Subject: Folding camera quadcopter for our store-brand range

Hello,

We supply retail chains that sell toys under their own names. They want a folding quadcopter with two cameras for beginners aged 14 and up. We expect 200,000 a year. Each chain wants its own look from above, without paying for a new aircraft.

With rotors turning it may cover 280 x 280 mm. Folded, it must go into our gift-box tray, 190 x 150 x 55 mm, with its propellers on. Keep it under 125 g. Our test benches are set for 3.7 V nominal and 17 W in hover, and the box will promise 0.14 h of hovering, a good eight minutes. Full throttle should lift at least 1.3 times its weight.

One camera looks ahead and must be adjustable from level to 60° down; setting it on the ground is acceptable. The other looks straight down. Pictures go to a phone over Wi-Fi, and control comes from our 2.4 GHz remote.

Beginners crash. A fall from 1 m onto a wooden floor should break nothing, and a customer must be able to change a propeller with a small screwdriver. Spare batteries are changed by hand with a pull under 15 N, must not seat upside down, and charge from 5 V through a Micro-USB B lead. It flies in dry weather, 0 to 40 °C. We may sell a clip-on blade guard later.

The chains reopen prices every year. We need 15 US dollars ex works in the first year, and 3 % less each year after.

We assume the usual for your trade: a tool room, presses, lathes, plastics moulding, wire forming, printing and assembly lines, with outside suppliers for castings, rubber, electronics, motors, cells and plating.

Regards,
Purchasing

## Design

**What eight minutes at 17 W demands**

At 125 g each rotor carries 0.31 N. The ideal power to hover is T^1.5/√(2ρA). Four 65 mm propellers need 7.6 W and four of 112 mm need 4.4 W. A small brushed motor with a moulded propeller turns about a quarter of its electrical input into that, so the small rotors want some 30 W. The large ones want 18 W, still too much, so I aim for 105 g, where the ideal falls to 3.4 W.

Propellers of 111.6 mm on shafts 135 mm apart across and 137 mm along leave 23 mm between tips. The open craft is 247 x 249 mm.

**Slow rotors on a cheap motor**

The price rules out brushless motors and their controllers, so each rotor gets a 7 x 20 mm coreless brushed motor. Hover takes 2.6 mN m at 6,100 rpm. Driven directly, at about 0.58 mN m per ampere, the motor would draw 4.5 A against a rating of 1.6 A. Direct drive loses.

A pinion of 9 teeth and a wheel of 46, module 0.4, give 5.11 to 1. At 90 % efficiency the rotor gets 0.93 x 5.11 x 0.9 = 4.3 mN m, which I rate at 4.2, and 5.4 peak. Full throttle, 7,450 rpm, needs 2.6 x (7450/6100)² = 3.9 mN m. The motor then turns at 38,100 rpm: 2.56 V of back-EMF and 0.94 V across 0.55 ohm make 3.5 V at the board, with 1.7 A allowed where the torque asks for about 1.5. Cell and contacts lose about 0.4 V at that load, so only a cell above 3.9 V gives full speed.

The pinion is PA6 and the wheel acetal, an unlike pair that runs without grease. A 2 mm steel shaft runs in two sintered bushes, 13.2 mm apart between centres.

**Four rotors in a gift box**

With fixed arms the pods alone would measure 162 x 161 mm, too wide for the tray whichever way the blades point. Arms hinged at the body's flank would be about 50 mm long. Folded from hinges 80 mm apart, front and rear would run into each other. So fixed stubs carry the hinges out to x ±41, y ±50.5, and links of 32 mm swing 127° toward the waist. The folded rotors then stand 37 mm apart along each side.

Blades laid lengthwise would still collide. Turned parallel at 45°, their lines lie at least 26 mm apart, and the craft measures about 162 x 129 x 46 mm.

**An arm that gives way**

A rigid lock would pass a crash on to the link. Instead, a sprung acetal button bears on a 36° ramp of the lower jaw. The spring pushes with 4.6 N, and the ramp is loaded first at its outer end, 4.9 mm from the pivot: 4.6 x tan 36° x 4.9 = 16 mN m before friction, three times the rotor's peak reaction. I estimate that 3 to 5 N on the pod makes it climb. Most of that is friction in the guide, so it has to be tested. The arm yields only toward the waist; a blow the other way meets its open stop, whose wall is doubled.

The link turns on a post, half of it on each shell, which a 1.7 mm screw draws together. The halves meet, so the jaws never clamp the link. The price is 0.4 mm of free height, which lets an arm rock by up to about 2°.

**Pods that keep their gears in mesh**

Motor tower, shaft column, drum and link are one ABS moulding, so one mould sets the 11.14 mm gear centres. The motor pushes into a seat 0.06 mm under its diameter. A vented cover closes the gears from below, and two of its posts stop the motor after 0.25 mm if a landing drives it down. Four notches and a loop on each pod wait for the blade guard.

The arm is symmetrical about its centreline and serves all four corners. Propellers need two hands for their torques to cancel; pips under blades and stubs pair them with their places. They are PP, which bends before it breaks, and each is held by a knurl and one M1 screw.

**A roof each chain can change**

Cassette, flight board, battery guides and lower pivot posts all sit on the lower shell. A new look needs only a new top shell that keeps the seam, pivots, arm stops, screws, lamps, camera fingers and stops, aerial forks and the roof round the power button as they are. Twelve screws from below close the body, so none show in the roof.

**Two views**

A servo would add cost, mass and another drive, and the brief accepts setting on the ground. The nose camera sits in a barrel on 3 mm trunnions, and two rubber rings, squeezed by a fifth, are meant to hold any angle from level to 70° down. Barrel, downward camera and video board form a cassette in the belly, which is tested before it goes in.

**Power, boards and leads**

Hover draws 4.5 A: 1 A a motor and the electronics. A 750 mAh cell holds 2.78 Wh, and 17 W for 0.14 h takes 2.38 Wh, or 86 % of it. The peak is 8.6 A, so the pack has a 10 A fuse and two 6 A blades a pole.

The cell, its protection and a 0.28 A charger with a Micro-USB socket share one case that slides out of the tail. A battery door would be one more part to mould, and to lose. Rails low on the case pass two bridges; upside down, they strike the rear bridge. A sprung tongue with a 1.2 mm barb holds the pack, at an estimated 3 N in and 7 N out, plus the friction of the blades.

The flight board lies ahead of the battery, with the video board below it. Motor leads pass round the outer side of each pivot and wind onto its hub as the arm folds. That takes 7.6 mm, and a wave in the stub gives 9.

**Moulds for 200,000 a year**

At this volume moulding suits every shell, cover, gear and propeller. It asks for walls near 1 mm, drafted faces, and openings that the two mould halves form by shutting on each other. Only the top shell needs a slide, for the lamp sockets. The rotor shaft is headed from wire, which wastes less than turning 800,000 of them. Motors, bushes, cameras, the Wi-Fi module, connectors, cell and screws are bought.

**Putting it together, and back in service**

Each arm is finished first: bushes, motor with pinion, shaft with wheel, spring, button and covers. The cassette and flight board are screwed to the lower shell, the arms drop onto their half posts, and the leads are plugged in. The top shell lies beside the craft on 85 mm lamp leads until those are in, then closes. Propellers and battery come last. The customer needs a screwdriver only for a propeller.

**Check against the brief**

- Open size: met, 247 x 249 mm of 280 x 280.
- Folded size: met, about 162 x 129 x 46 mm of 190 x 150 x 55, if the user turns the blades to 45°.
- Mass: 105 g estimated; to be weighed.
- 3.7 V: met. 17 W and 0.14 h: not shown. 4.5 A x 3.7 V = 16.7 W rests on estimates, and the 86 % leaves out cold and ageing, which must be worked in before the test.
- Lift: by the speed ratio 1.5 times the weight on a fresh cell and about 1.35 with the cell at 3.7 V; to be tested. On a low cell the controller eases the throttle, so it may fall below 1.3. That stays open: it needs a cell of lower resistance, or the buyer's word on the charge at which 1.3 applies.
- Front view: met, 0 to 70°; the rings' hold in flight is to be tested. At level, the 120° lens also sees the front blades in the upper corners of its picture; a narrower lens must keep them out. Downward view: met, but that lens ends only 0.6 mm above the floor and will touch carpet. Longer feet must lift it; the tray leaves 8.7 mm.
- Phone and remote: the Wi-Fi module is fitted, the remote's radio isn't in the model yet; range to be tested.
- 1 m fall: to be tested, about 1 J at 105 g, for which the open stops and links must first be calculated.
- Propeller change: one screw, then a pull off the knurl. That the pull leaves the wheel on its shaft is to be tested, once both press fits are worked out: the propeller grips over 4 mm, the wheel over 3.
- Battery: cannot seat upside down, met, 28.6 mm over the rails against a 27 mm gap; pull to be tested.
- Micro-USB charging: not shown. The mouth is cut, but socket and charger are still to be modelled, and the pack has no lamp to show that it is full.
- Dry weather, 0 to 40 °C: to be tested. The pods are vented and keep out neither water nor fine dust.
- Blade guard: hooks provided.
- Own look: met with one new top shell.
- Price: not costed, nor is the yearly 3 % cut; parts, moulds and labour must be before release. Brushed motors, hand tilt and one arm for four corners serve it; 38 screws work against it.

design.py (build123d, millimetres) builds the pieces and their assembly, and ends with product, the parts list, where each made piece names the folder of its shop programs. Its other words: bodies: what moves as one, the first standing still; joins: how the copies of a body hold; joints: a tree, each at 0 in the pose drawn; holds_by: the pair that keeps a setting, or hand, or load; stops: copies that meet at the end of a range; couples: gears, screws, belts and cables; followers: pushed along until they touch; springs: their two ends; cables: drawn only; order: each copy with the way it comes from, and how far; show: about six seconds of the product at work; comes_out: pulls right out; limbs: a latch, tab or flap that bends as part of its piece; yearly: how many are made in a year; spec: the ratings, loads, sizes and flows of such a product; drives: what moves each axis; balances: it walks, flies, swims or balances. Part 1 of 3:

FILE: design.py
"""Folding dual-camera quadcopter: two moulded shells, four folding geared rotor pods, a tilting nose camera and a slide-in battery."""

import functools
import math

from build123d import *


WALL, COVER_WALL, BARREL_WALL, BELLY_WALL = 1.0, 1.05, 1.15, 1.15
DRAFT, SHUT_OFF = 0.6, 3.5  # the lean of walls, and of edges where the halves of a mould shut on each other
INSIDE_ROUND = 0.5
SIDES = (1, -1)

# Thread-forming screws: diameter, length, pilot, clearance hole, recess for the head
POD_SCREW = (1.2, 4, 0.95, 1.3, 2.45)
BODY_SCREW = (1.4, 6, 1.1, 1.55, 2.8)
SHORT_SCREW = (1.4, 4, 1.1, 1.55, 2.8)
PIVOT_SCREW = (1.7, 9, 1.35, 1.85, 3.4)

# Body. The nose points to -y; a plan is its left half from nose to tail: x, y, corner radius, and the lean of the side that follows
BELLY, SEAM, BELLY_CHAMFER = 6, 17.5, 1.2
NOSE_Y, TAIL_Y = -67.7, 60
PLAN = [(12.2, NOSE_Y, 0, 1.5), (24.4, -58, 1.6, 6), (28.2, -31.5, 2.5, 1.5), (20.4, -21, 2, 1), (18.3, 19.2, 1, 1), (23.5, 22.5, 1.8, 3), (23.2, 48, 8, 2), (14.5, 57.2, 10, 2)]
TAIL_RADIUS = 50
BROW_Z, BROW_WALL = 20.5, 2.1
# Roof, row by row: y, height at the middle, x and height of the crease, fall of the shoulder
ROOF = [(-70, 25.9, 12, 27.5, 0.25), (-58, 29, 12.2, 30.6, 0.28), (-46, 31.4, 12.6, 32.5, 0.28), (-34, 32.9, 13, 33.5, 0.28), (-22, 33.6, 13, 33.9, 0.31), (-10, 33.9, 13, 34, 0.42),
        (2, 34, 13.1, 34, 0.54), (14, 34, 13.3, 33.9, 0.64), (26, 33.8, 13.5, 33.6, 0.66), (38, 33, 13.4, 32.8, 0.65), (50, 31.6, 13.2, 31.3, 0.6), (62, 29.4, 13, 29, 0.55)]
SHOULDER_ROUND = 0.9
SHOULDER_FACET = [(24.2, -58, 25.4), (27.6, -31.5, 26.8), (22.2, -58, 27.8)]  # two points on its lower edge, one on its upper
CHEEK_PANEL, CHEEK_SINK = [(12.8, SEAM - 1), (23.2, SEAM - 1), (22.6, 26, 2.2), (12.8, 26.9)], 0.25
VENT_X, VENT_Y, VENT_LENGTH, VENT_FLOOR = (14.3, 19), (0.6, 11.2, 21.8), 6.4, 31.4
BUTTON_Y, BUTTON_D, BUTTON_NECK, BUTTON_END, BUTTON_GAP = -37.2, 8.4, 3.8, -30.5, 0.2
BUTTON_BASE, BUTTON_STUD, BUTTON_LIFT, BUTTON_PRESS = 31, -21, 0.3, 2.05
LAMP_X, LAMP_Y, LAMP_Z, LAMP_D, LAMP_SOCKET = 19.3, -58.2, 21.8, 3, (17, 22.6, 4.6)
SHELL_SCREWS = [(23.9, -31.3), (16, -0.5), (25.1, 32.3), (17.8, 47.4)]
SHELL_WEB = 1.2  # under each shell screw's head
FEET, FOOT_SOLE, FOOT_ROOT = [(18.7, -44.4), (18.7, 35)], (3.6, 7), (4.4, 10)

# Stubs and arms, each in its own frame: x runs from the fold to the rotor
PIVOT_X, PIVOT_Y, SWEEP, FOLD = 41, 50.5, 34.2, 127
STUB_ROOT, STUB_CORNER, STUB_TIP = (-30, 9.3), (1.8, 8.6), (5, 5.6)
STUB_BOTTOM, STUB_EDGE, STUB_TOP = 10.6, 22.4, 24.2
STUB_CROWN = (-20, 300)  # where it is highest, and its radius
FORK = (13.8, 20.6)
JAW_PLAN = [(-3.4, -4.6, 3), (4.6, -4.6), (4.6, 5.3), (1.6, 8.2), (-7.4, 8.2), (-7.4, 3.2, 2), (-3.4, 3.2, 1)]
BUTTRESS, STOP_RIBS = [(0.4, -9), (6, -9), (6, -4), (3.3, -4), (3.3, -4.7)], (0, 50, 80)
POST_D, POST_PLAY, POST_CHAMFER, POST_SHOULDER, PIVOT_SCREW_SEAT = 4, 0.2, 0.4, 7, 12.2
LINK_HALF, LINK_BOTTOM, LINK_TOP, KNUCKLE_R = 4.5, 14, 20.4, 5.3
ARM_PARTING = 18.7
REACH, POD_R, POD_END, POD_FLANK = 32, 12, 16.2, 23
POD_FLOOR, POD_RIM, POD_TOP, POD_CROWN, POD_WALL = 7.4, 9.4, 25.4, 26.3, 0.92
TOWER_D, TOWER_TOP, TOWER_FOOT = 8.9, 33.3, 14
COLUMN_D, COLUMN_TOP, COLUMN_FOOT = 6.2, 28.8, 12.6
LEAD_SLOT, LEAD_ANGLE = 1.3, 132
KNUCKLE_END, KNUCKLE_END_D = 114, 1.4  # where the knuckle's walls end, and the round that the leads pass there
GUARD_NOTCHES, DECK_HOLES = (73, 118), [(5.8, 28), (9.2, 16)]
POD_BOSSES, POD_BOSS_D, LUG_SEAT = (15.2, 43.6), 2.8, 8.45
LUG_D = 4.2  # wide enough for the rim round the screw's head to fill
LINK_SCREW_X, LINK_SCREW_SEAT = 11.6, 15.05
LATCH_FACE, LATCH_X, LATCH_W, LATCH_BOTTOM, LATCH_TRAVEL = 3.2, 6.6, 4.5, 11.7, 2.4
LATCH_KEEL, LATCH_RAMP, LATCH_LUG, LATCH_GUIDE, DIMPLE = 1.4, 36, 16.1, 17, 0.4
SPRING_D, SPRING_WIRE, SPRING_COILS, SPRING_FREE = 2.7, 0.35, 8.5, 10
LINK_CEILING = LINK_TOP - WALL
SPRING_SEAT = LATCH_BOTTOM + WALL
SPRING_FITTED = LINK_CEILING - SPRING_SEAT

# Rotor drive
MODULE, PINION_TEETH, GEAR_TEETH, PINION_SHIFT, BACKLASH = 0.4, 9, 46, 0.3, 0.04
RATIO = GEAR_TEETH / PINION_TEETH
CENTRES = MODULE * ((PINION_TEETH + GEAR_TEETH) / 2 + PINION_SHIFT) + 0.02
MOTOR_X = REACH - CENTRES
MOTOR_D, MOTOR_L, MOTOR_SHAFT, MOTOR_OUT, MOTOR_FACE, MOTOR_RPM = 7, 20, 1, 3.5, 12.4, 55000
MOTOR_SEAT = MOTOR_D - 0.06
# Pinion and gear are pressed on against a flat anvil, flush with the ends of their shafts
PINION_Z, PINION_W, PINION_BORE = MOTOR_FACE - MOTOR_OUT, 2.6, 0.96
GEAR_Z, GEAR_W, GEAR_RIM, GEAR_HUB, GEAR_HUB_D = 9.1, 2, 7.6, (9, 12.15), 4.2
SHAFT_D, SHAFT_Z, SHAFT_L, SHAFT_KNURL, SHAFT_CHAMFER = 2, GEAR_HUB[0], 33.5, 3, 0.1
SPIGOT_D, SPIGOT_L, SPIGOT_CONE = 1.85, 5, 0.3
BUSH_D, BUSH_L, BUSH_GRIP, WASHER_T = 4, 3, 0.08, 0.3
HUB_SCREW_D, HUB_SCREW_PITCH, HUB_SCREW_L, HUB_SCREW_HEAD, SHAFT_TAP, SHAFT_DRILL = 1, 0.25, 3, 2.5, 2.3, 3

# Propeller. Blade rows: radius, y and z of the leading edge, y and z of the trailing edge, thickness
STEM_D, STEM_Z, NECK_D, NECK_Z, HUB_TOP, HUB_RECESS, HUB_WEB = 5.2, 32.5, 3.8, 29.1, 46.3, 3.5, 1.2
HUB_CAP = [(6.6, 0, 1.4), (0, 4.5, 3.6), (-6.6, 0, 1.4), (0, -4.5, 3.6)]
BLADE = [(0, -2.2, 45, 2.2, 45, 1.2), (4, -4, 45.7, 4.5, 42.5, 1.3), (8, -5.5, 45.8, 6.8, 40.4, 1.25), (12, -6.5, 45.8, 9.1, 38.6, 1.2), (16, -7.1, 45.8, 11, 37.3, 1.15), (20, -7, 45.6, 11.1, 37.5, 1.1),
         (24, -6.7, 45.5, 10.2, 38.4, 1.1), (28, -6.4, 45.3, 9.2, 39.5, 1.05), (32, -6.1, 45.2, 8.3, 40.4, 1), (36, -5.8, 45, 7.5, 41.2, 1), (40, -5.5, 44.9, 6.7, 41.9, 1), (44, -5.2, 44.8, 6, 42.4, 0.95),
         (48, -5, 44.7, 5.3, 42.9, 0.9), (52, -4.8, 44.5, 4.6, 43.3, 0.9), (56, -4.6, 44.3, 3.9, 43.6, 0.9)]
PROP_R, TIP_ROUND, CAMBER = 55.8, (5, 3.6), 0.05
BLADE_EDGE = 0.72  # the thinnest edge that fills
# One pip under each clockwise blade and under its stub, two under the others, pair each propeller with its place
PIP_D, PIP_H, BLADE_PIPS, STUB_PIPS = 1, 0.25, (2, 3), (-6, -8.2)

# Camera cassette and nose camera
TILT_Y, TILT_Z, TILT = -59.4, 12, 70
BARREL_R, BARREL_HALF, BARREL_TOP = 6, 11.5, 8.2
LENS_Z, LENS_BOSS, LENS_OUT = 2, (14, 10.4, 3.8), 9.6
TRUNNION_D, TRUNNION_END, RING_CORD, RING_GAP = 3, 14.3, 1, 0.8
CAMERA_W, CAMERA_T, LENS_D, BELLY_LENS_D = 8, 3.4, 7, 6
NOSE_LENS_L, BELLY_LENS_L, LENS_SINK = 1.8, 3.4, 0.6
CASSETTE_HALF, CASSETTE_BACK, CHEEK_X = 14.7, -13.4, 11.7
TUB_HALF, TUB_FRONT, TUB_BACK, TUB_BOTTOM = 12, -58.3, -17.6, 3
BELLY_CAMERA_Y = -44
RIBBON_W, RIBBON_T = 12.5, 0.2  # the 24-way end of each camera's flat cable
SLOT, SLOT_PITCH, SLOT_FIRST = (0.8, 4.2), (2.8, 6.4), -51.6
REAR_POST, FRONT_POST, REAR_POST_SEAT = (12.5, -15.6), (9.6, -50.2), 7.2
BAY_HALF, DECK = CASSETTE_HALF + 0.15, (11.8, 12.8)

# Boards
FLIGHT, FLIGHT_AT = (34, 34, 1), (0, -30.3, 16)
FLIGHT_HOLES = [(s * REAR_POST[0], y) for s in SIDES for y in (REAR_POST[1], -45)]
FLIGHT_SCREWS, FLIGHT_PINS = FLIGHT_HOLES[::3], FLIGHT_HOLES[1:3]
MOTOR_SOCKETS = {"FL": (14.6, -38.6), "FR": (-14.6, -38.6), "RL": (14.6, -22), "RR": (-14.6, -22)}
LAMP_SOCKETS, VIDEO_SOCKET = [(s * 7.2, -44.8) for s in SIDES], (0, -44.8)
BAROMETER_AT, AERIAL_AT, PLUG_AT = (-0.5, -22.6), (-9, -15), (5.5, -15.1)
PLUG_Z, PLUG_W, LEAD_PITCH, BLADE_PITCH = 14.8, 10.2, 1.25, 2
SWITCH_H, SWITCH_TRAVEL = 7, 0.25
FOAM, PAD_ROUND = (6, 6, 3), 1
VIDEO, VIDEO_AT = (27, 29.4, 0.8), (0, -33.2, 8.2)
VIDEO_SCREWS = [(s * 10.4, -21.2) for s in SIDES]
VIDEO_LEAD_AT, NOSE_PORT_Y, BELLY_PORT_Y = (11.2, -31), -47.6, -28
WIFI, WIFI_AT, WIFI_PORT = (15.4, 0.8, 2.4), (0, -27), (-4.5, 6.1, 1.2)
WHIP_D, WHIP_L, WHIP_Y, WHIP_Z, WHIP_FORK_X = 0.8, 31, -52, 27, 11

# Battery
PACK_HALF, PACK_FRONT, PACK_TOP, PACK_WALL = 13.25, -12.2, 17.4, 0.92
CAP_HALF, CAP_Y = 15.45, 52.2
RAIL_X, RAIL_Y, RAIL_Z = 14.3, (4, 46), (7.2, 8.35)
BRIDGES, BRIDGE_Z, TAIL_WALL_END = [(16, 27), (47.5, 51.5)], PACK_TOP + 0.25, 53.2
PACK_GATE_Z, GATE_POCKET = 8.4, (5, 0.6)
RAIL_LEAD, FLOOR_LEAD, LID_LEAD, KEY_Z = (2.4, 0.65), (1.8, 0.55), (0.8, 0.5), 9
CATCH_TIP, CATCH_W, CATCH_BEND = -0.6, 14, 5.6
BARB_W, BARB_DEPTH, BARB_LAND, BARB_IN, BARB_OUT = 8, 1.2, 0.6, 25, 40
GRIP_Y, GRIP_PITCH, GRIP_RIBS, GRIP_W = 37.2, 2.3, 7, (6.6, 18.6)
CELL, CELL_Y, PAD = (23, 48, 8), 28.6, (18, 40, 0.5)
CHARGER, CHARGER_AT = (23.6, 14.6, 0.8), (0, -3.7, 12.6)
CHARGER_SCREWS, USB_X = [(s * 9.4, 1.2) for s in SIDES], -5.6
THERMISTOR, THERMISTOR_AT, THERMISTOR_LANDS = (2.4, 0.9, 1.2), (7, 14.6), (6.3, -6)
LID_Z = PACK_TOP - COVER_WALL

# Arms: left or right, front or rear, the blades' angle, and the hand of the propeller (1 turns clockwise, seen from above)
ARMS = {"FL": (1, -1, 45, 1), "FR": (-1, -1, 137, -1), "RL": (1, 1, 130, -1), "RR": (-1, 1, 48, 1)}


def tan(angle):
    return math.tan(math.radians(angle))


def polar(radius, angle, x=0, y=0):
    return x + radius * math.cos(math.radians(angle)), y + radius * math.sin(math.radians(angle))


def outline(corners, z, inset=0):
    """The wire at height z through corners (x, y, radius), anticlockwise, its sides moved in by inset: one number, or one a side."""
    count = len(corners)
    insets = inset if isinstance(inset, list) else [inset] * count
    points = [Vector(c[0], c[1], z) for c in corners]
    ways = [(points[(k + 1) % count] - points[k]).normalized() for k in range(count)]
    turns = []
    for k, corner in enumerate(corners):
        before, after = ways[k - 1], ways[k]
        sine = before.cross(after).Z
        point = points[k] + (after * insets[k - 1] - before * insets[k]) / sine
        if len(corner) < 3 or not corner[2]:
            turns.append([point])
            continue
        radius = max(corner[2] - math.copysign(1, sine) * (insets[k - 1] + insets[k]) / 2, 0.2)
        half = math.acos(before.dot(after)) / 2
        leg = radius * math.tan(half)
        turns.append([point - before * leg, point + (after - before).normalized() * (radius / math.cos(half) - radius), point + after * leg])
    edges = []
    for turn, following in zip(turns, turns[1:] + turns[:1]):
        if len(turn) > 1:
            edges.append(Edge.make_three_point_arc(*turn))
        if (following[0] - turn[-1]).length > 1e-6:
            edges.append(Edge.make_line(turn[-1], following[0]))
    return Wire(edges)


def stack(corners, *levels):
    """A solid through an outline at several levels (z, inset)."""
    return Solid.make_loft([outline(corners, z, inset) for z, inset in levels], ruled=True)


def prism(corners, root, tip, draft=DRAFT, inset=0):
    """An outline drawn from the height root to the height tip, narrowing by the draft."""
    return stack(corners, (root, inset), (tip, inset + abs(tip - root) * tan(draft)))


def rectangle(xs, ys, radius=0):
    (x0, x1), (y0, y1) = sorted(xs), sorted(ys)
    return [(x0, y0, radius), (x1, y0, radius), (x1, y1, radius), (x0, y1, radius)]


def about(middle, size):
    return middle - size / 2, middle + size / 2


def rib(xs, ys, root, tip, draft=DRAFT, radius=0):
    """A block that has the given sizes at its tip and grows toward its root."""
    return stack(rectangle(xs, ys, radius), (root, -abs(tip - root) * tan(draft)), (tip, 0))


def wedge(xs, ys, root, tip, leans):
    """A block that has the given sizes at its root. Its sides lean in by their own angles: toward -y, +x, +y and -x."""
    return stack(rectangle(xs, ys), (root, 0), (tip, [abs(tip - root) * tan(lean) for lean in leans]))


def peg(x, y, d, root, tip, draft=DRAFT):
    """A round boss or core pin that is d across at its tip and grows toward its root."""
    plane, length = Plane((x, y, tip), x_dir=(1, 0, 0), z_dir=(0, 0, root - tip)), abs(tip - root)
    return Solid.make_cone(d / 2, d / 2 + length * tan(draft), length, plane) if draft else Solid.make_cylinder(d / 2, length, plane)


def pilot(x, y, screw, face, depth):
    """The pilot of a thread-forming screw, with its lead-in; depth is negative for a hole that goes down."""
    way = math.copysign(1, depth)
    return peg(x, y, screw[2] - abs(depth) * tan(DRAFT), face, face + depth) + peg(x, y, screw[2] - 0.1, face, face + way * 0.3, 40)


def across(corners, x0, x1, inset=0):
    """A side view (y, z, radius), drawn across from x0 to x1."""
    return Plane.YZ * prism(corners, x0, x1, 0, inset)


def mirrored(half):
    return half + [(-c[0], *c[1:]) for c in reversed(half)]


def arm_place(name):
    side, end = ARMS[name][:2]
    return Location((side * PIVOT_X, end * PIVOT_Y, 0), (0, 0, end * SWEEP if side > 0 else 180 - end * SWEEP))


def fold_way(name):
    """1 if the arm folds anticlockwise, seen from above."""
    return -ARMS[name][0] * ARMS[name][1]


def handed(corners, way):
    return corners if way > 0 else [(c[0], -c[1], *c[2:]) for c in reversed(corners)]


def handed_across(corners, way):
    return corners if way > 0 else [(-c[0], *c[1:]) for c in reversed(corners)]


# ---- Skin of the body

BODY_PLAN = [c[:3] for c in PLAN] + [(0, TAIL_Y, TAIL_RADIUS)] + [(-c[0], *c[1:3]) for c in reversed(PLAN)]
BODY_LEANS = [c[3] for c in PLAN] + [c[3] for c in reversed(PLAN)] + [1]
BODY_FLANKS = [NOSE_Y < min(a[1], b[1]) < 45 for a, b in zip(BODY_PLAN, BODY_PLAN[1:] + BODY_PLAN[:1])]
STUB_PLAN = [(x, -y) for x, y in (STUB_ROOT, STUB_CORNER, STUB_TIP)] + [STUB_TIP, STUB_CORNER, STUB_ROOT]


@functools.cache
def under_roof(depth=0):
    """All that lies more than depth under the roof."""
    sections = []
    for y, middle, crease, height, fall in ROOF:
        drop = depth * (1.04 if y < -40 else 1)
        edge = Vector(crease, y, height - drop * math.hypot(1, fall))
        dish = [Vector(f * crease, y, middle - drop + (height - middle) * f**4 - (height - drop - edge.Z) * f**4) for f in (-1, -0.75, -0.5, -0.25, 0, 0.25, 0.5, 0.75, 1)]
        low = edge.Z - fall * (31 - crease)
        rest = [dish[-1], Vector(31, y, low), Vector(31, y, 8), Vector(-31, y, 8), Vector(-31, y, low), dish[0]]
        sections.append(Wire([Edge.make_spline(dish, parameters=list(range(9))), *(Edge.make_line(a, b) for a, b in zip(rest, rest[1:]))]))
    return Solid.make_loft(sections)


def upper_walls(walls, bottom):
    return stack(BODY_PLAN, *((z, [w + (z - SEAM) * tan(lean) for w, lean in zip(walls, BODY_LEANS)]) for z in (bottom, 36)))


@functools.cache
def upper_body(depth=0):
    """The body above the seam, depth inside its skin; a room reaches below the seam. Cheeks and brow have thicker walls."""
    cheek = WALL + CHEEK_SINK
    walls = [cheek, *[WALL] * (len(BODY_PLAN) - 3), cheek, BROW_WALL]
    return (upper_walls([depth * wall / WALL for wall in walls], SEAM - depth) & under_roof(depth)).solid()


def shoulder_facets(depth=0):
    """What the chamfer along each front shoulder takes away."""
    front, rear, top = map(Vector, SHOULDER_FACET)
    plane = Plane(front, x_dir=rear - front, z_dir=(rear - front).cross(top - front))
    facet = Solid.make_box(42, 9, 5, Plane(plane.from_local_coords((-6, -1.5, -depth)), x_dir=plane.x_dir, z_dir=plane.z_dir))
    return [facet, facet.mirror(Plane.YZ)]


@functools.cache
def upper_stub(depth=0):
    stub = stack(STUB_PLAN, (SEAM - depth, depth), (STUB_EDGE - 0.4 * depth, depth + 0.09), (STUB_TOP + 0.3 - depth, 2 + 0.4 * depth))
    crown = Solid.make_cylinder(STUB_CROWN[1] - depth, 24, Plane((STUB_CROWN[0], -12, STUB_TOP - STUB_CROWN[1]), x_dir=(1, 0, 0), z_dir=(0, 1, 0)))
    return (stub & crown).solid()


@functools.cache
def lower_body(depth=0):
    lean = (SEAM - BELLY - BELLY_CHAMFER) * tan(1)
    chamfers = [lean + (BELLY_CHAMFER + 0.4 * depth if flank else 0.1 + depth) for flank in BODY_FLANKS]
    body = stack(BODY_PLAN, (BELLY + depth, chamfers), (BELLY + BELLY_CHAMFER + 0.4 * depth, lean + depth), (SEAM + depth, depth))
    nose = Solid.make_box(70, 10, BARREL_R + 1, Plane((-35, TILT_Y - 10, BELLY - 1))) - Solid.make_cylinder(BARREL_R - depth, 70, Plane((-35, TILT_Y, TILT_Z), z_dir=(1, 0, 0)))
    return (body - nose).solid()


@functools.cache
def lower_stub(depth=0):
    return stack(STUB_PLAN, (STUB_BOTTOM + depth, 1.4 + 0.4 * depth), (STUB_BOTTOM + 1.2 + 0.4 * depth, 0.06 + depth), (SEAM + depth, depth - 0.04))


def fork_window(name, jaw):
    """The opening that the link swings in, from the seam to a jaw. Its two ends are the stops of the fold."""
    gap = LINK_HALF + 0.04
    stop = [polar(gap, FOLD + 90, *polar(r, FOLD)) for r in (20, 0)]
    corners = [(0, -gap), (9, -gap), (9, stop[0][1]), *stop]
    way = math.copysign(1, jaw - SEAM)
    return arm_place(name) * stack(handed(corners, fold_way(name)), (SEAM - way, -tan(DRAFT)), (jaw, abs(jaw - SEAM) * tan(DRAFT) * (way > 0)))


def stop_buttresses(root, tip):
    """The wall that stops each arm open is doubled, against a hand that pushes the arm on"""
    return [arm_place(name) * stack(handed(BUTTRESS, fold_way(name)), (root, -abs(tip - root) * tan(DRAFT)), (tip, 0)) for name in ARMS]


def camera_notch():
    return rib((-BAY_HALF, BAY_HALF), (NOSE_Y - 2, TILT_Y - 3), SEAM - 1, BROW_Z)


def vent_pockets():
    return [rib((s * VENT_X[0], s * VENT_X[1]), about(y, VENT_LENGTH), 36, VENT_FLOOR, 2) for s in SIDES for y in VENT_Y]


def lamp_bores(length=12):
    inner, outer, height = LAMP_SOCKET
    sockets = [rib((s * inner, s * outer), about(LAMP_Z, height), -LAMP_Y + length, 1.4 - LAMP_Y, radius=height / 2 - 0.05) for s in SIDES]
    return [Plane.XZ * (socket + peg(s * LAMP_X, LAMP_Z, LAMP_D + 0.08, 1.4 - LAMP_Y, -LAMP_Y, 0)) for s, socket in zip(SIDES, sockets)]


def cheek_panels(length=12):
    """The shallow panel round each lamp."""
    floor = upper_walls([CHEEK_SINK] * len(BODY_PLAN), SEAM - 2)
    return [Plane.XZ * prism(handed_across(CHEEK_PANEL, s), -LAMP_Y + length, -LAMP_Y - 0.5, inset=(12 - length) * tan(DRAFT)) - floor for s in SIDES]


def half_post(root):
    """Half of a fold's post, from a jaw to the seam, where the screw draws it against the other half."""
    way = math.copysign(1, SEAM - root)
    d, neck = POST_D - POST_PLAY - way * (SEAM - LINK_BOTTOM) * 2 * tan(DRAFT), SEAM - way * POST_CHAMFER
    return peg(0, 0, d, root, neck) + peg(0, 0, d - 2 * POST_CHAMFER, neck, SEAM, 45)


# ---- Shells

def make_top_shell():
    with BuildPart() as skin:
        add(upper_body())
        fillet([e for e in skin.edges() if e.bounding_box().min.Z > SEAM + 3 and e.length < 100], SHOULDER_ROUND)
        add(shoulder_facets(), mode=Mode.SUBTRACT)
        add([arm_place(name) * upper_stub() for name in ARMS])
    with BuildPart() as room:
        add([upper_body(COVER_WALL) - shoulder_facets(COVER_WALL), *(arm_place(name) * upper_stub(WALL) for name in ARMS)])
        # Screw bosses, each tied to the side wall
        for x, y in SHELL_SCREWS:
            add([peg(s * x, y, 3.3, 35, SEAM - 2) + rib((s * x, s * (x + 5)), about(y, 0.9), 35, SEAM - 2) for s in SIDES], mode=Mode.SUBTRACT)
        add(stop_buttresses(STUB_TOP, SEAM - 2), mode=Mode.SUBTRACT)
        # Ribs carry the push on each open stop to its post
        add([arm_place(name) * radial(0, -fold_way(name) * angle, (2, 8), 1.1, STUB_TOP, FORK[1] + 0.1) for name in ARMS for angle in STOP_RIBS], mode=Mode.SUBTRACT)
        # Floors of the vents
        add([rib((s * (VENT_X[0] - WALL), s * 24), about(y, VENT_LENGTH + 2 * WALL), 35, VENT_FLOOR - WALL) for s in SIDES for y in VENT_Y], mode=Mode.SUBTRACT)
        # Plates that hold the lamps, and two ribs on which the camera barrel stops
        add([rib((s * (LAMP_X - 3), s * 26), (LAMP_Y - 1.4, LAMP_Y - 0.12), 32, LAMP_Z - 3) for s in SIDES], mode=Mode.SUBTRACT)
        add([rib(about(s * 6, 0.9), (NOSE_Y, TILT_Y - 4.4), 30, TILT_Z + BARREL_TOP) for s in SIDES], mode=Mode.SUBTRACT)
        # Two forks hold the Wi-Fi aerial across the nose, ahead of the boards and 10 mm above them
        for x in (WHIP_FORK_X, -WHIP_FORK_X):
            add(rib(about(x, 1.1), about(WHIP_Y, 3.2), 33, WHIP_Z - 1) - rib(about(x, 3), about(WHIP_Y, WHIP_D), WHIP_Z - 1.1, WHIP_Z + WHIP_D / 2, 3), mode=Mode.SUBTRACT)
    with BuildPart() as shell:
        add(skin.part)
        add(room.part, mode=Mode.SUBTRACT)
        add([camera_notch(), *(fork_window(name, FORK[1]) for name in ARMS)], mode=Mode.SUBTRACT)
        # Upper halves of the pivot posts
        post = peg(0, 0, POST_SHOULDER, STUB_TOP - 1.5, FORK[1] - 0.1) + half_post(FORK[1]) - pilot(0, 0, PIVOT_SCREW, SEAM, PIVOT_SCREW_SEAT + PIVOT_SCREW[1] + 0.9 - SEAM)
        add([arm_place(name) * post for name in ARMS])
        add([pilot(s * x, y, BODY_SCREW, SEAM, BODY_SCREW[1] - SHELL_WEB + 1) for s in SIDES for x, y in SHELL_SCREWS], mode=Mode.SUBTRACT)
        # Fingers that keep the camera's trunnions in their slots
        add([rib((s * 12.7, s * 14.4), about(TILT_Y, TRUNNION_D - 0.3), 33, TILT_Z + TRUNNION_D / 2 + 0.2) & under_roof(WALL / 2) for s in SIDES])
        # Vents, each open at its rear end, and the lamp sockets
        add(vent_pockets(), mode=Mode.SUBTRACT)
        add([rib((s * (VENT_X[0] + 0.05), s * (VENT_X[0] + 2.2)), (y + VENT_LENGTH / 2 - 1.6, y + VENT_LENGTH / 2 - 0.1), VENT_FLOOR + 0.5, VENT_FLOOR - 1.5, 0) for s in SIDES for y in VENT_Y], mode=Mode.SUBTRACT)
        add(lamp_bores() + cheek_panels(), mode=Mode.SUBTRACT)
        # Opening for the power button, and the stud that its spring is fixed on
        extrude(keyhole(BUTTON_GAP), 4, mode=Mode.SUBTRACT)
        add([peg(0, BUTTON_STUD, 3, 33.2, BUTTON_BASE), peg(0, BUTTON_STUD, 1.6, BUTTON_BASE + 0.5, BUTTON_BASE - 1.4, 0)])
    return shell.part


def keyhole(grow=0):
    with BuildSketch(Plane.XY.offset(BUTTON_BASE)) as plan:
        with Locations((0, BUTTON_Y)):
            Circle(BUTTON_D / 2 + grow)
            Rectangle(BUTTON_NECK + 2 * grow, BUTTON_END - BUTTON_Y + grow, align=(Align.CENTER, Align.MIN))
    return plan.sketch


def make_power_button():
    with BuildPart() as button:
        extrude(keyhole(), 4)
        add(under_roof(), mode=Mode.INTERSECT)
        # A sunk ring and bar are found by touch
        with BuildPart(mode=Mode.SUBTRACT):
            with BuildSketch(Plane.XY.offset(BUTTON_BASE)):
                with Locations((0, BUTTON_Y)):
                    Circle(2.7)
                    Circle(2, mode=Mode.SUBTRACT)
                    Rectangle(2.2, 3, align=(Align.CENTER, Align.MIN), mode=Mode.SUBTRACT)
                    Rectangle(0.7, 3.2, align=(Align.CENTER, Align.MIN))
            extrude(amount=4)
            add(under_roof(0.2), mode=Mode.SUBTRACT)
        # Its leaf spring runs back under the roof, and its plunger down to the switch
        with BuildSketch(Plane.XY.offset(BUTTON_BASE)):
            with Locations((0, BUTTON_END - 2)):
                Rectangle(BUTTON_NECK, BUTTON_STUD + 4 - BUTTON_END, align=(Align.CENTER, Align.MIN))
            with Locations((0, BUTTON_STUD)):
                Circle(0.83, mode=Mode.SUBTRACT)
        extrude(amount=-COVER_WALL)
        add(peg(0, BUTTON_Y, 2, BUTTON_BASE, FLIGHT_AT[2] + FLIGHT[2] + SWITCH_H + BUTTON_LIFT))
    return button.part


def barrel_bay(half, top):
    """The room for the camera's barrel, or the walls beside it. Both end in one leaning face"""
    return wedge((-half, half), (NOSE_Y - 5, TILT_Y + BARREL_R + 0.6), DECK[0], top, (DRAFT, DRAFT, SHUT_OFF, DRAFT))


def cassette_bay():
    """The recess in the belly that takes the camera cassette, and its taller front for the barrel."""
    return [rib((-BAY_HALF, BAY_HALF), (NOSE_Y - 5, CASSETTE_BACK + 0.05), BELLY - 1, DECK[0]), barrel_bay(BAY_HALF, SEAM + 1)]


def bridge(half, ys, root, top):
    """A bridge over the battery's bay, or the arch under it: half of its width at the top, and its ends at the belly, from where they lean in"""
    grow = (BELLY - root) * tan(SHUT_OFF)
    return wedge(about(0, 2 * (half + (top - root) * tan(DRAFT))), (ys[0] - grow, ys[1] + grow), root, top, (SHUT_OFF, DRAFT) * 2)


def tail_block(half):
    """Beside the battery's cap the tail walls turn forward, and end in a face that leans"""
    return wedge((-half, half), (TAIL_WALL_END, TAIL_Y + 4), BELLY, SEAM + 2, (SHUT_OFF, DRAFT, DRAFT, DRAFT))


def battery_bay():
    """The slot that the battery slides in, the room under the two bridges, and the room at the tail for its cap. The bridges pass the rails only low down, so a pack that is upside down stops at the mouth."""
    slot = rib(about(0, 2 * PACK_HALF + 0.3), (PACK_FRONT - 0.05, TAIL_Y + 3), BELLY - 1, BELLY + BELLY_WALL, 0)
    arches = [bridge(half + 0.2, ys, BELLY - 1, top) for ys in BRIDGES for half, top in ((RAIL_X, KEY_Z), (PACK_HALF, BRIDGE_Z))]
    return [slot, *arches, rib((-CAP_HALF - 0.15, CAP_HALF + 0.15), (CAP_Y - 0.05, TAIL_Y + 3), BELLY - 1, SEAM + 1)]


def floor_leads():
    """Ramps on the floor's ends, which lift a battery's rails that come in low"""
    (run, fall), floor = FLOOR_LEAD, BELLY + BELLY_WALL
    return [across([(y + 0.2, floor - fall), (y + 0.2, floor + 0.05), (y - run, floor + 0.05)], -RAIL_X - 0.15, RAIL_X + 0.15) for y in (BRIDGES[0][0], BRIDGES[1][0], CAP_Y)]


CATCH_ROOT = BRIDGES[0][0] + (BRIDGE_Z - BELLY) * tan(SHUT_OFF)


def barb_side(grow=0):
    """The catch's barb from the side, grown all round. Both of its faces are ramps over their whole height."""
    foot_y, foot_z = CATCH_TIP + (BRIDGE_Z - PACK_TOP + BARB_DEPTH) / tan(BARB_OUT), PACK_TOP - BARB_DEPTH - grow
    front, back, rise = foot_y - grow * tan(BARB_OUT / 2), foot_y + BARB_LAND + grow * tan(BARB_IN / 2), BRIDGE_Z + 0.1 - foot_z
    return [(front - rise / tan(BARB_OUT), foot_z + rise), (front, foot_z), (back, foot_z), (back + rise / tan(BARB_IN), foot_z + rise)]


def foot(x, y, depth=0):
    levels = [(depth, FOOT_SOLE), (2.6, (FOOT_ROOT[0] - 0.2, FOOT_ROOT[1] - 1)), (BELLY + 0.5 + depth, FOOT_ROOT)]
    return Solid.make_loft([outline(rectangle(about(x, w), about(y, length)), z, depth) for z, (w, length) in levels], ruled=True)


def deck_windows():
    """Openings in the roof of the cassette's bay, between its two cross beams and ahead of them."""
    return [rib((-BAY_HALF + 0.3, BAY_HALF - 0.3), (-42.6, -19), DECK[1] + 1, DECK[0] - 1, 0), rib((-7, 7), (TILT_Y, -47.6), DECK[1] + 1, DECK[0] - 1, 0)]


def screw_well(x, y, screw, face, seat, through):
    """The recess for a head that is driven from below, with its clearance hole."""
    return peg(x, y, screw[4], face - 0.1, seat) + peg(x, y, screw[3], face, through, 0)


def screw_wells():
    pivots = [arm_place(name) * screw_well(0, 0, PIVOT_SCREW, STUB_BOTTOM, PIVOT_SCREW_SEAT, SEAM) for name in ARMS]
    return pivots + [screw_well(s * x, y, BODY_SCREW, BELLY, SEAM - SHELL_WEB, SEAM) for s in SIDES for x, y in SHELL_SCREWS]


def latch_plan(grow=0):
    end, half = LATCH_X + LATCH_W / 2 + grow, LATCH_W / 2 + grow
    return [(LATCH_FACE - grow, -half, 0.3), (end, -half, half), (end, half, half), (LATCH_FACE - grow, half, 0.3)]


def on_ramp(z):
    """Where the latch's ramp is at the height z, across the arm."""
    return LATCH_KEEL + (z - LATCH_BOTTOM) / tan(LATCH_RAMP), z


def latch_seats(way):
    floor, top, back = LATCH_BOTTOM - 0.18, FORK[0] + 0.1, -LATCH_W / 2 - 0.3
    notch = across(handed_across([(back, floor), on_ramp(floor), on_ramp(top), (back - 0.05, top)], way), 1, 7) - peg(0, 0, 2 * LATCH_FACE - 0.6, floor - 1, top + 1)
    dimple = stack(latch_plan(), (FORK[0] - DIMPLE, 0.25), (FORK[0], 0.25 - DIMPLE / tan(LATCH_RAMP)))
    return [notch, Rot(0, 0, (FOLD + 3.5) * way) * dimple]


def make_lower_shell():
    floor = BELLY + BELLY_WALL
    with BuildPart() as room:
        add([lower_body(BELLY_WALL), *(arm_place(name) * lower_stub(WALL) for name in ARMS)])
        for x, y in SHELL_SCREWS:
            add([peg(s * x, y, 4.7, BELLY, SEAM + 2) + rib((s * x, s * (x + 6)), about(y, 2.4), BELLY, SEAM + 2) for s in SIDES], mode=Mode.SUBTRACT)
        add([*stop_buttresses(STUB_BOTTOM, SEAM + 2), tail_block(CAP_HALF + 0.3 + WALL)], mode=Mode.SUBTRACT)
        # Walls and roof of the cassette's bay
        add(rib((-BAY_HALF - BELLY_WALL, BAY_HALF + BELLY_WALL), (NOSE_Y, PACK_FRONT - 0.12), BELLY, DECK[1]), mode=Mode.SUBTRACT)
        add(barrel_bay(BAY_HALF + BELLY_WALL - 0.02, SEAM + 2), mode=Mode.SUBTRACT)
    with BuildPart() as shell:
        add([lower_body(), *(arm_place(name) * lower_stub() for name in ARMS), *(foot(s * x, y) for s in SIDES for x, y in FEET)])
        add([room.part, *(foot(s * x, y, BELLY_WALL + 0.05) for s in SIDES for x, y in FEET)], mode=Mode.SUBTRACT)
        add([fork_window(name, FORK[0]) for name in ARMS], mode=Mode.SUBTRACT)
        # Lower jaws: a post that takes the arm before the top shell goes on, a ramp on which the latch button keeps the arm open, and a dimple that keeps it folded
        for name in ARMS:
            add(arm_place(name) * prism(handed(JAW_PLAN, fold_way(name)), STUB_BOTTOM + 0.95, FORK[0]))
            add([arm_place(name) * seat for seat in latch_seats(fold_way(name))], mode=Mode.SUBTRACT)
            pips = [peg(x, 0, PIP_D, STUB_BOTTOM + 0.1, STUB_BOTTOM - PIP_H, 15) for x in STUB_PIPS[:1 if ARMS[name][3] > 0 else 2]]
            add([arm_place(name) * part for part in (half_post(FORK[0] - 0.1), *pips)])
        # Guides and bridges of the battery's bay
        add([rib((s * (RAIL_X + 0.3), s * (RAIL_X + 1.3)), (1.5, CAP_Y - 0.5), floor - 0.5, 11) for s in SIDES])
        add([bridge(RAIL_X + 1.35, ys, floor - 0.5, BRIDGE_Z + BELLY_WALL) for ys in BRIDGES])
        # Tabs that keep the long sides of the two shells flush
        for y, x in ((-12, 18.84), (10, 17.69)):
            add([rib((s * (x - 1.2), s * (x - 0.06)), about(y, 1.2), floor - 0.3, SEAM + 1.4) + rib((s * (x - 0.5), s * (x + 0.4)), about(y, 1.22), floor + 0.4, SEAM) for s in SIDES])
        add(cassette_bay() + battery_bay() + deck_windows() + floor_leads(), mode=Mode.SUBTRACT)
        # The cross wall steps aside for the scar of the battery tray's gate
        (width, depth), face = GATE_POCKET, PACK_FRONT - 0.12
        add(rib(about(0, width + 2 * BELLY_WALL), (face - depth - BELLY_WALL, face - 0.5), DECK[0] + 0.5, BELLY + WALL + 0.1))
        add(rib(about(0, width), (face - depth, face + 1), DECK[1] + 1, PACK_GATE_Z - 0.4), mode=Mode.SUBTRACT)
        # The battery's catch springs from the front bridge and bends up, away from the cell. Its barb drops into a dish in the lid: 3 N push the pack in, 7 N pull it out
        add([rib(about(0, CATCH_W), (CATCH_TIP - 0.4, CATCH_ROOT + 1), BRIDGE_Z, BRIDGE_Z + BELLY_WALL), across(barb_side(), *about(0, BARB_W))])
        # Posts of the flight board; the cassette screws into the rear pair from below
        add([peg(x, y, 3.3, DECK[1] - 0.5, FLIGHT_AT[2]) for x, y in FLIGHT_HOLES])
        add([peg(s * REAR_POST[0], REAR_POST[1], 3.3, DECK[0] + 0.5, REAR_POST_SEAT + WALL) + rib(about(s * REAR_POST[0], 2.4), (REAR_POST[1], CASSETTE_BACK + 0.5), DECK[0] + 0.5, REAR_POST_SEAT + WALL) for s in SIDES])
        add([peg(x, y, 1.4, FLIGHT_AT[2] - 0.5, FLIGHT_AT[2] + 1.3) for x, y in FLIGHT_PINS])
        add([pilot(x, y, SHORT_SCREW, FLIGHT_AT[2], -3.6) for x, y in FLIGHT_SCREWS] + [pilot(s * REAR_POST[0], REAR_POST[1], SHORT_SCREW, REAR_POST_SEAT + WALL, 3.55) for s in SIDES], mode=Mode.SUBTRACT)
        add([peg(s * FRONT_POST[0], FRONT_POST[1], SHORT_SCREW[3], DECK[0] - 1, DECK[1] + 1, 0) for s in SIDES], mode=Mode.SUBTRACT)
        add(screw_wells(), mode=Mode.SUBTRACT)
        # The long walls of the cassette's bay are rounded into the floor and the roof
        for z, radius in ((floor, INSIDE_ROUND), (DECK[0], INSIDE_ROUND / 2)):
            fillet([e for e in shell.edges().filter_by_position(Axis.Z, *about(z, 0.02)) if e.length > 35 and e.center().Y < CASSETTE_BACK], radius)
    return shell.part


# ---- Arm

POD_SHOULDER = REACH - POD_R * tan(POD_FLANK / 2)
POD_END_HALF = POD_R - (POD_SHOULDER - POD_END) * tan(POD_FLANK)
POD_PLAN = [(POD_END, -POD_END_HALF, 2.4), (POD_SHOULDER, -POD_R, POD_R), (REACH + POD_R, -POD_R, POD_R), (REACH + POD_R, POD_R, POD_R), (POD_SHOULDER, POD_R, POD_R), (POD_END, POD_END_HALF, 2.4)]
POD_TAPER = (ARM_PARTING - POD_RIM) * tan(DRAFT)
KNUCKLE_TURN = KNUCKLE_R * tan(10)
LINK_SIDE = [(POD_END + 1.5, LINK_HALF), (KNUCKLE_TURN + (KNUCKLE_R - LINK_HALF) / tan(20), LINK_HALF), (KNUCKLE_TURN, KNUCKLE_R, KNUCKLE_R), (-KNUCKLE_R, KNUCKLE_R, KNUCKLE_R)]
LINK_PLAN = LINK_SIDE + handed(LINK_SIDE, -1)
LINK_INSIDE = LINK_HALF - WALL


def deck(depth=0):
    """The shallow cone that crowns the pod."""
    return Solid.make_cone(POD_R - 1, 3, POD_CROWN - POD_TOP, Plane((REACH, 0, POD_TOP - depth)))


def round_ceiling(room):
    """Inside, walls and ceiling meet in a round"""
    return room.fillet(INSIDE_ROUND, room.faces().sort_by(Axis.Z)[-1].edges())


def pod_room(depth):
    return round_ceiling(stack(POD_PLAN, (POD_RIM - 1, POD_TAPER + depth - 0.01), (POD_TOP - depth, depth + 0.275))) + Solid.make_cone(POD_R - 2.5, 3, POD_CROWN - POD_TOP - 0.15, Plane((REACH, 0, POD_TOP - depth)))


def rooted(x, d, root, tip, run=1.8):
    """A round boss on the arm's axis, d across at its tip. Its root is rounded, and runs out at 20 degrees into the face at the height root."""
    way, radius = math.copysign(1, tip - root), d / 2 + abs(tip - root) * tan(DRAFT)
    knee, heel = root + way * 0.16, root + way * (0.16 - run * tan(20))
    section = Face(outline([(0, tip), (d / 2, tip), (radius, knee, INSIDE_ROUND), (radius + run, heel), (0, heel)], 0))
    return Pos(x, 0) * Solid.revolve(Plane.XZ * section, 360, Axis.Z)


def link_room(depth):
    return round_ceiling(prism(LINK_PLAN, LINK_BOTTOM - 1, LINK_TOP - depth, DRAFT, depth - 0.01))


def radial(x, angle, radii, width, root, tip, draft=DRAFT):
    """A rib or slot that points away from the axis at x."""
    return Location((x, 0, 0), (0, 0, angle)) * rib(radii, about(0, width), root, tip, draft)


def top_slots():
    """Openings that are formed from above: the tower's slots, and the notches that a blade guard hooks into."""
    leads = [radial(MOTOR_X, s * LEAD_ANGLE, (0.6, 4.6), LEAD_SLOT, TOWER_TOP + 1, POD_TOP - 0.5) for s in SIDES]
    # The short slots taper, since the mould's halves shut on each other along their sides
    claws = [radial(MOTOR_X, s * a, (3.1, 5), 0.85, TOWER_TOP + 1, TOWER_TOP - 4.8, 3) for s in SIDES for a in (28, 80)]
    notches = [radial(REACH, s * a, (POD_R - 1.9, POD_R + 1), 1.7, POD_TOP + 1, POD_TOP - 2.3, 3) for s in SIDES for a in GUARD_NOTCHES]
    return leads + claws + notches


def lead_slots():
    """The inner part of the tower's two long slots, which is formed from below. Above the deck its back leans across the tower's wall"""
    sill, seat, width = POD_TOP - 0.5, MOTOR_FACE + MOTOR_L, LEAD_SLOT + 0.35
    upper = wedge((0.3, MOTOR_D / 2 + (seat - sill) * tan(SHUT_OFF)), about(0, width), sill, seat, (DRAFT, SHUT_OFF, DRAFT, DRAFT))
    return [Location((MOTOR_X, 0, 0), (0, 0, s * LEAD_ANGLE)) * (upper + rib((0.3, 4.6), about(0, width), TOWER_FOOT - 1, sill)) for s in SIDES]


def lead_ways():
    """Passages for the motor's leads, from the tower into the link, and out of the knuckle."""
    doors = [rib((POD_END - 0.5, 18.3), (s * 1.75, s * (LINK_INSIDE - 0.12)), POD_RIM - 1, LINK_CEILING - 0.02) for s in SIDES]
    mouth = prism([(-9, 0), polar(9, -KNUCKLE_END), polar(2.5, -KNUCKLE_END), polar(2.5, KNUCKLE_END), polar(9, KNUCKLE_END)], LINK_BOTTOM - 1, LINK_CEILING - 0.02)
    ends = [peg(*polar(KNUCKLE_R - WALL / 2, s * KNUCKLE_END), KNUCKLE_END_D, LINK_TOP, LINK_BOTTOM - 2) for s in SIDES]
    return lead_slots() + doors + [mouth - ends]


def pivot_bore():
    return peg(0, 0, POST_D, LINK_TOP + 0.1, LINK_BOTTOM) + peg(0, 0, POST_D, LINK_TOP, LINK_TOP - 0.35, 45)


def bush_seat(mouth, way):
    """A bush is pressed into six crush ribs, down to a shoulder"""
    floor, d = mouth + way * BUSH_L, BUSH_D + 0.04
    ribs = [peg(*polar((BUSH_D - BUSH_GRIP) / 2 + 0.5, 30 + 60 * k, REACH), 1, floor, mouth, 0) for k in range(6)]
    return peg(REACH, 0, d, mouth, floor, 0) - ribs + peg(REACH, 0, BUSH_D - 0.2, mouth, mouth + way * 0.45, 30)

def make_arm():
    seat = MOTOR_FACE + MOTOR_L
    with BuildPart() as arm:
        # Drum and link, drafted both ways from the parting
        add(stack(POD_PLAN, (POD_RIM, POD_TAPER), (ARM_PARTING, 0), (POD_TOP - 0.8, 0.07), (POD_TOP, 0.9)) + deck())
        add(stack(LINK_PLAN, (LINK_BOTTOM, 0.05), (ARM_PARTING, 0), (LINK_TOP - 0.7, 0.02), (LINK_TOP, 0.7)))
        with BuildSketch(Plane.XZ):
            with BuildLine():
                Polyline((POD_END + 0.5, LINK_TOP + 1.5), (POD_END + 0.5, LINK_TOP - 0.5), (POD_END - 1.4, LINK_TOP - 0.5), (POD_END - 1.4, LINK_TOP))
                RadiusArc((POD_END - 1.4, LINK_TOP), (POD_END + 0.1, LINK_TOP + 1.5), -1.5)
                Line((POD_END + 0.1, LINK_TOP + 1.5), (POD_END + 0.5, LINK_TOP + 1.5))
            make_face()
        extrude(amount=LINK_HALF - 0.75, both=True)
        # Band and loop for the blade guard
        with BuildSketch(Plane.XZ):
            Polygon((REACH + POD_R - 0.5, ARM_PARTING), (REACH + POD_R + 0.35, ARM_PARTING), (REACH + POD_R + 0.25, 21.7), (REACH + POD_R - 0.5, 22.6), align=None)
        band = revolve(axis=Axis((REACH, 0, 0), (0, 0, 1)), revolution_arc=110, mode=Mode.PRIVATE)
        add(band.rotate(Axis((REACH, 0, 0), (0, 0, 1)), -55))
        add(prism(rectangle((REACH + POD_R - 1.4, REACH + POD_R + 2), about(0, 7.2), 1), ARM_PARTING, 21.6, 1))
        add(rib((REACH + POD_R + 0.3, REACH + POD_R + 1.05), about(0, 5), 23, ARM_PARTING + 0.9), mode=Mode.SUBTRACT)
        add([pod_room(POD_WALL), link_room(WALL) - rib((POD_END + 0.02, 20), (-6, 6), 22, LINK_BOTTOM - 1.1)], mode=Mode.SUBTRACT)
        # Motor tower and shaft column, rounded into the deck's underside and tied by ribs above and below it
        add([peg(MOTOR_X, 0, TOWER_D - 0.1, POD_TOP - 0.9, TOWER_TOP - 0.5) + peg(MOTOR_X, 0, TOWER_D - 1.1, TOWER_TOP - 0.5, TOWER_TOP, 45)])
        add(peg(REACH, 0, COLUMN_D - 0.2, POD_CROWN - 0.3, COLUMN_FOOT))
        fillet(arm.edges(Select.NEW), INSIDE_ROUND)
        add([rooted(MOTOR_X, TOWER_D + 0.1, POD_TOP - POD_WALL, TOWER_FOOT) & pod_room(POD_WALL / 2), peg(REACH, 0, COLUMN_D, POD_TOP, COLUMN_TOP)])
        add([rib((MOTOR_X + 2, REACH), (s * 1.9, s * 2.85), POD_TOP - 0.3, COLUMN_TOP - 0.6) for s in SIDES])
        add(rib((MOTOR_X + 4, REACH - 2.5), about(0, 0.9), POD_TOP + 0.3, TOWER_FOOT + 3))
        # Bosses of the two covers, and the pin that centres the latch spring
        add([peg(POD_BOSSES[0], 0, POD_BOSS_D, LINK_CEILING + 0.3, POD_RIM), rib((POD_BOSSES[0], POD_END + 0.6), about(0, 2), LINK_CEILING + 0.3, POD_RIM)])
        add([peg(POD_BOSSES[1], 0, POD_BOSS_D, ARM_PARTING, POD_RIM), peg(POD_BOSSES[1], 0, POD_BOSS_D + 0.2, POD_TOP, ARM_PARTING) & pod_room(POD_WALL / 2)])
        add([peg(LINK_SCREW_X, 0, POD_BOSS_D, LINK_CEILING + 0.3, LINK_SCREW_SEAT + COVER_WALL), peg(LATCH_X, 0, SPRING_D - 2 * SPRING_WIRE - 0.35, LINK_CEILING + 0.3, LINK_CEILING - 1.5, 3)])
        add(lead_ways() + top_slots(), mode=Mode.SUBTRACT)
        # Hub of the fold, rounded into the link
        add(peg(0, 0, POST_D + 2, LINK_CEILING + 0.3, LINK_BOTTOM))
        fillet(arm.edges(Select.NEW), INSIDE_ROUND)
        add(pivot_bore(), mode=Mode.SUBTRACT)
        # Seat of the motor: a parallel band under the claws grips the can's head, and three parallel crush ribs its length; a cone leads it onto them
        bore = peg(MOTOR_X, 0, MOTOR_SEAT, seat - 2.9, seat, 0) + peg(MOTOR_X, 0, MOTOR_SEAT + 0.04, TOWER_FOOT - 0.1, seat - 2.9)
        ribs = [Location((MOTOR_X, 0, 0), (0, 0, a)) * stack([(MOTOR_SEAT / 2, 0), (4, -0.9), (4, 0.9)], (TOWER_FOOT + 0.6, 0), (seat - 2.9, 0)) for a in (60, 180, 300)]
        add([bore - ribs, peg(MOTOR_X, 0, MOTOR_SEAT - 0.1, TOWER_FOOT - 0.1, TOWER_FOOT + 2, 10)], mode=Mode.SUBTRACT)
        add([bush_seat(COLUMN_TOP, -1), bush_seat(COLUMN_FOOT, 1), peg(REACH, 0, BUSH_D - 1, COLUMN_FOOT + 1, COLUMN_TOP - BUSH_L)], mode=Mode.SUBTRACT)
        add([pilot(x, 0, POD_SCREW, POD_RIM, POD_SCREW[1]) for x in POD_BOSSES] + [pilot(LINK_SCREW_X, 0, POD_SCREW, LINK_SCREW_SEAT + COVER_WALL, 3.7)], mode=Mode.SUBTRACT)
        add([peg(*polar(r, s * a, REACH), 1, POD_CROWN + 0.5, POD_TOP - 1.5, 0) for s in SIDES for r, a in DECK_HOLES], mode=Mode.SUBTRACT)
    return arm.part


def gear_cover_dish(depth=0):
    rise = POD_RIM - POD_FLOOR
    return stack(POD_PLAN, (POD_FLOOR + depth, POD_TAPER + rise - 0.3 + 0.4 * depth), (POD_RIM - 0.3 + 0.4 * depth, POD_TAPER + depth), (POD_RIM + depth, POD_TAPER + depth - 0.005))


def make_gear_cover():
    with BuildPart() as cover:
        add(gear_cover_dish())
        add(gear_cover_dish(COVER_WALL), mode=Mode.SUBTRACT)
        gear_room = peg(REACH, 0, MODULE * (GEAR_TEETH + 2) + 0.7, POD_RIM + 1, POD_FLOOR + COVER_WALL - 0.1, 0)
        add([peg(x, 0, LUG_D, POD_RIM, POD_FLOOR, 0) - gear_room for x in POD_BOSSES] + [rib((POD_BOSSES[0], POD_END + 2.2), about(0, 2.8), POD_RIM, POD_FLOOR, 0) - gear_cover_dish(COVER_WALL)])
        # Two tongues locate it and shut the lead passages under the link
        add([rib((POD_END + 0.2, POD_END + 1.2), (s * 1.87, s * (LINK_INSIDE - 0.24)), POD_RIM - 0.3, LINK_BOTTOM - 0.3) for s in SIDES])
        # Two posts under the motor's face keep a hard landing from driving it out of its seat; the floor is sunk so that the pinion clears it even then
        add([peg(*polar(3.35, s * 110, MOTOR_X), 1.3, POD_FLOOR + 0.5, MOTOR_FACE - 0.25) for s in SIDES])
        add(peg(MOTOR_X, 0, 5.1, POD_FLOOR + COVER_WALL + 0.2, POD_FLOOR + COVER_WALL - 0.15, 0), mode=Mode.SUBTRACT)
        add([screw_well(x, 0, POD_SCREW, POD_FLOOR, LUG_SEAT, POD_RIM) for x in POD_BOSSES], mode=Mode.SUBTRACT)
        with BuildSketch(Plane.XY.offset(POD_FLOOR)):
            with Locations((REACH, 0)):
                Circle(1.7)
            with Locations((MOTOR_X, 0)):
                Circle(1.95)
            for angle in (0, 90, 180, 270):
                SlotArc(Edge.make_circle(6, Plane((REACH, 0, 0)), angle - 17, angle + 17), 2.2)
        extrude(amount=1.2, mode=Mode.SUBTRACT)
    return cover.part


def link_cover_plan(end, half):
    with BuildSketch(Plane.XY.offset(LINK_BOTTOM)) as plan:
        with Locations((2.2, 0)):
            Rectangle(end - 2.2, 2 * half, align=(Align.MIN, Align.CENTER))
        Circle(POST_D / 2 + 1.15, mode=Mode.SUBTRACT)
        with Locations((POD_BOSSES[0] + 2, 0)):
            SlotOverall(4 + POD_BOSS_D + 0.3, POD_BOSS_D + 0.3, mode=Mode.SUBTRACT)
    return plan.sketch


def make_link_cover():
    with BuildPart() as cover:
        extrude(link_cover_plan(POD_END - 0.15, LINK_INSIDE - 0.1), COVER_WALL)
        add(peg(LINK_SCREW_X, 0, 4, LINK_BOTTOM + 0.5, LINK_SCREW_SEAT + COVER_WALL, 1))
        # A collar, open toward the fold's hub, guides the latch button and has a slot for its lug
        extrude(link_cover_plan(LINK_SCREW_X - POD_BOSS_D / 2 - 0.2, LINK_INSIDE - 0.1), LATCH_GUIDE - LINK_BOTTOM)
        add([prism(latch_plan(0.08), LINK_BOTTOM - 1, LINK_TOP, 0), rib((0, LATCH_X - 1), about(0, LATCH_W + 0.16), LINK_BOTTOM - 1, LINK_TOP, 0)], mode=Mode.SUBTRACT)
        add(rib((LATCH_X, LINK_SCREW_X - POD_BOSS_D / 2 - 0.1), about(0, 1.9), LINK_TOP, LATCH_LUG - 0.4, 0), mode=Mode.SUBTRACT)
        add(screw_well(LINK_SCREW_X, 0, POD_SCREW, LINK_BOTTOM, LINK_SCREW_SEAT, LINK_TOP), mode=Mode.SUBTRACT)
    return cover.part


def spring_pocket():
    return peg(LATCH_X, 0, SPRING_D + 0.2, LINK_CEILING, SPRING_SEAT)


def make_latch_button():
    """A detent: its keel bears on the lower jaw's ramp with 4.6 N and holds the arm on its open stop with 16 mN m before friction, against 5.4 from the rotor. A push of 3 to 5 N on the pod makes it climb, so a crash folds the arm before anything breaks."""
    top = LINK_CEILING - LATCH_TRAVEL
    with BuildPart() as button:
        add(stack(latch_plan(), (LATCH_BOTTOM, 0.35), (LATCH_BOTTOM + 0.3, 0.045), (LATCH_LUG, 0), (top - 0.3, 0.01), (top, [0.02, 0.02, 0.02, 0.35])))  # its top edge clears the round at the hub's root
        flank = [on_ramp(LATCH_BOTTOM - 0.1), on_ramp(LATCH_BOTTOM + 1), (LATCH_W, LINK_TOP)]
        add(across(mirrored(flank), 0, 12), mode=Mode.INTERSECT)
        # A lug keeps it in the link while the arm is off the body
        add(rib((LATCH_X + 1.7, LATCH_X + LATCH_W / 2 + 0.8), about(0, 1.6), LATCH_LUG, top, 0))
        add(spring_pocket(), mode=Mode.SUBTRACT)
    return button.part


def make_latch_spring():
    with BuildPart() as spring:
        with BuildSketch():
            Circle(SPRING_D / 2)
            Circle(SPRING_D / 2 - SPRING_WIRE, mode=Mode.SUBTRACT)
        extrude(amount=SPRING_FITTED)
    return spring.part


# ---- Rotor drive

def gear_face(teeth, shift=0):
    """An involute wheel, 20 degrees, with a tooth on +x."""
    pitch = MODULE * teeth / 2
    base, tip, root = pitch * math.cos(math.radians(20)), pitch + MODULE * (1 + shift), pitch - MODULE * (1.25 - shift)
    involute = lambda r: math.degrees(math.tan(a := math.acos(min(base / r, 1))) - a)
    half = lambda r: math.degrees((MODULE * (math.pi / 2 + 2 * shift * tan(20)) - BACKLASH) / (2 * pitch)) + involute(pitch) - involute(r)
    start = max(base, root)
    radii = (start, (start + tip) / 2, tip)
    edges = []
    for k in range(teeth):
        angle, step = 360 * k / teeth, 360 / teeth
        rising, falling = ([polar(r, angle + s * half(r)) for r in radii[::-s]] for s in (-1, 1))
        gap = [falling[-1], *([polar(root, angle + half(start)), polar(root, angle + step - half(start))] if base > root else []), polar(start, angle + step - half(start))]
        edges += [Edge.make_three_point_arc(*rising), Edge.make_line(rising[-1], falling[0]), Edge.make_three_point_arc(*falling), *(Edge.make_line(a, b) for a, b in zip(gap, gap[1:]))]
    return Face(Wire(edges))


def pinion_lead(face):
    return peg(0, 0, PINION_BORE, face, face + math.copysign(0.3, PINION_W / 2 - face), 25)


def make_pinion():
    with BuildPart() as pinion:
        extrude(gear_face(PINION_TEETH, PINION_SHIFT), PINION_W, dir=(0, 0, 1))
        Cylinder(PINION_BORE / 2, 3 * PINION_W, mode=Mode.SUBTRACT)
        add([pinion_lead(face) for face in (0, PINION_W)], mode=Mode.SUBTRACT)
    return pinion.part


def make_main_gear():
    middle = GEAR_Z + GEAR_W / 2
    with BuildPart() as gear:
        extrude(Pos(0, 0, GEAR_Z) * gear_face(GEAR_TEETH), GEAR_W, dir=(0, 0, 1))
        Cylinder(GEAR_RIM, 30, mode=Mode.SUBTRACT)
        with BuildSketch(Plane.XY.offset(middle)):
            with PolarLocations(5, 6):
                Rectangle(6.4, 1.2)
        extrude(amount=0.6, both=True)
        add([peg(0, 0, GEAR_HUB_D, middle, z) for z in GEAR_HUB])
        add([peg(0, 0, SHAFT_D - 0.05, 0, 20, 0), peg(0, 0, SHAFT_D - 0.05, GEAR_HUB[1], GEAR_HUB[1] - 0.3, 30)], mode=Mode.SUBTRACT)
    return gear.part
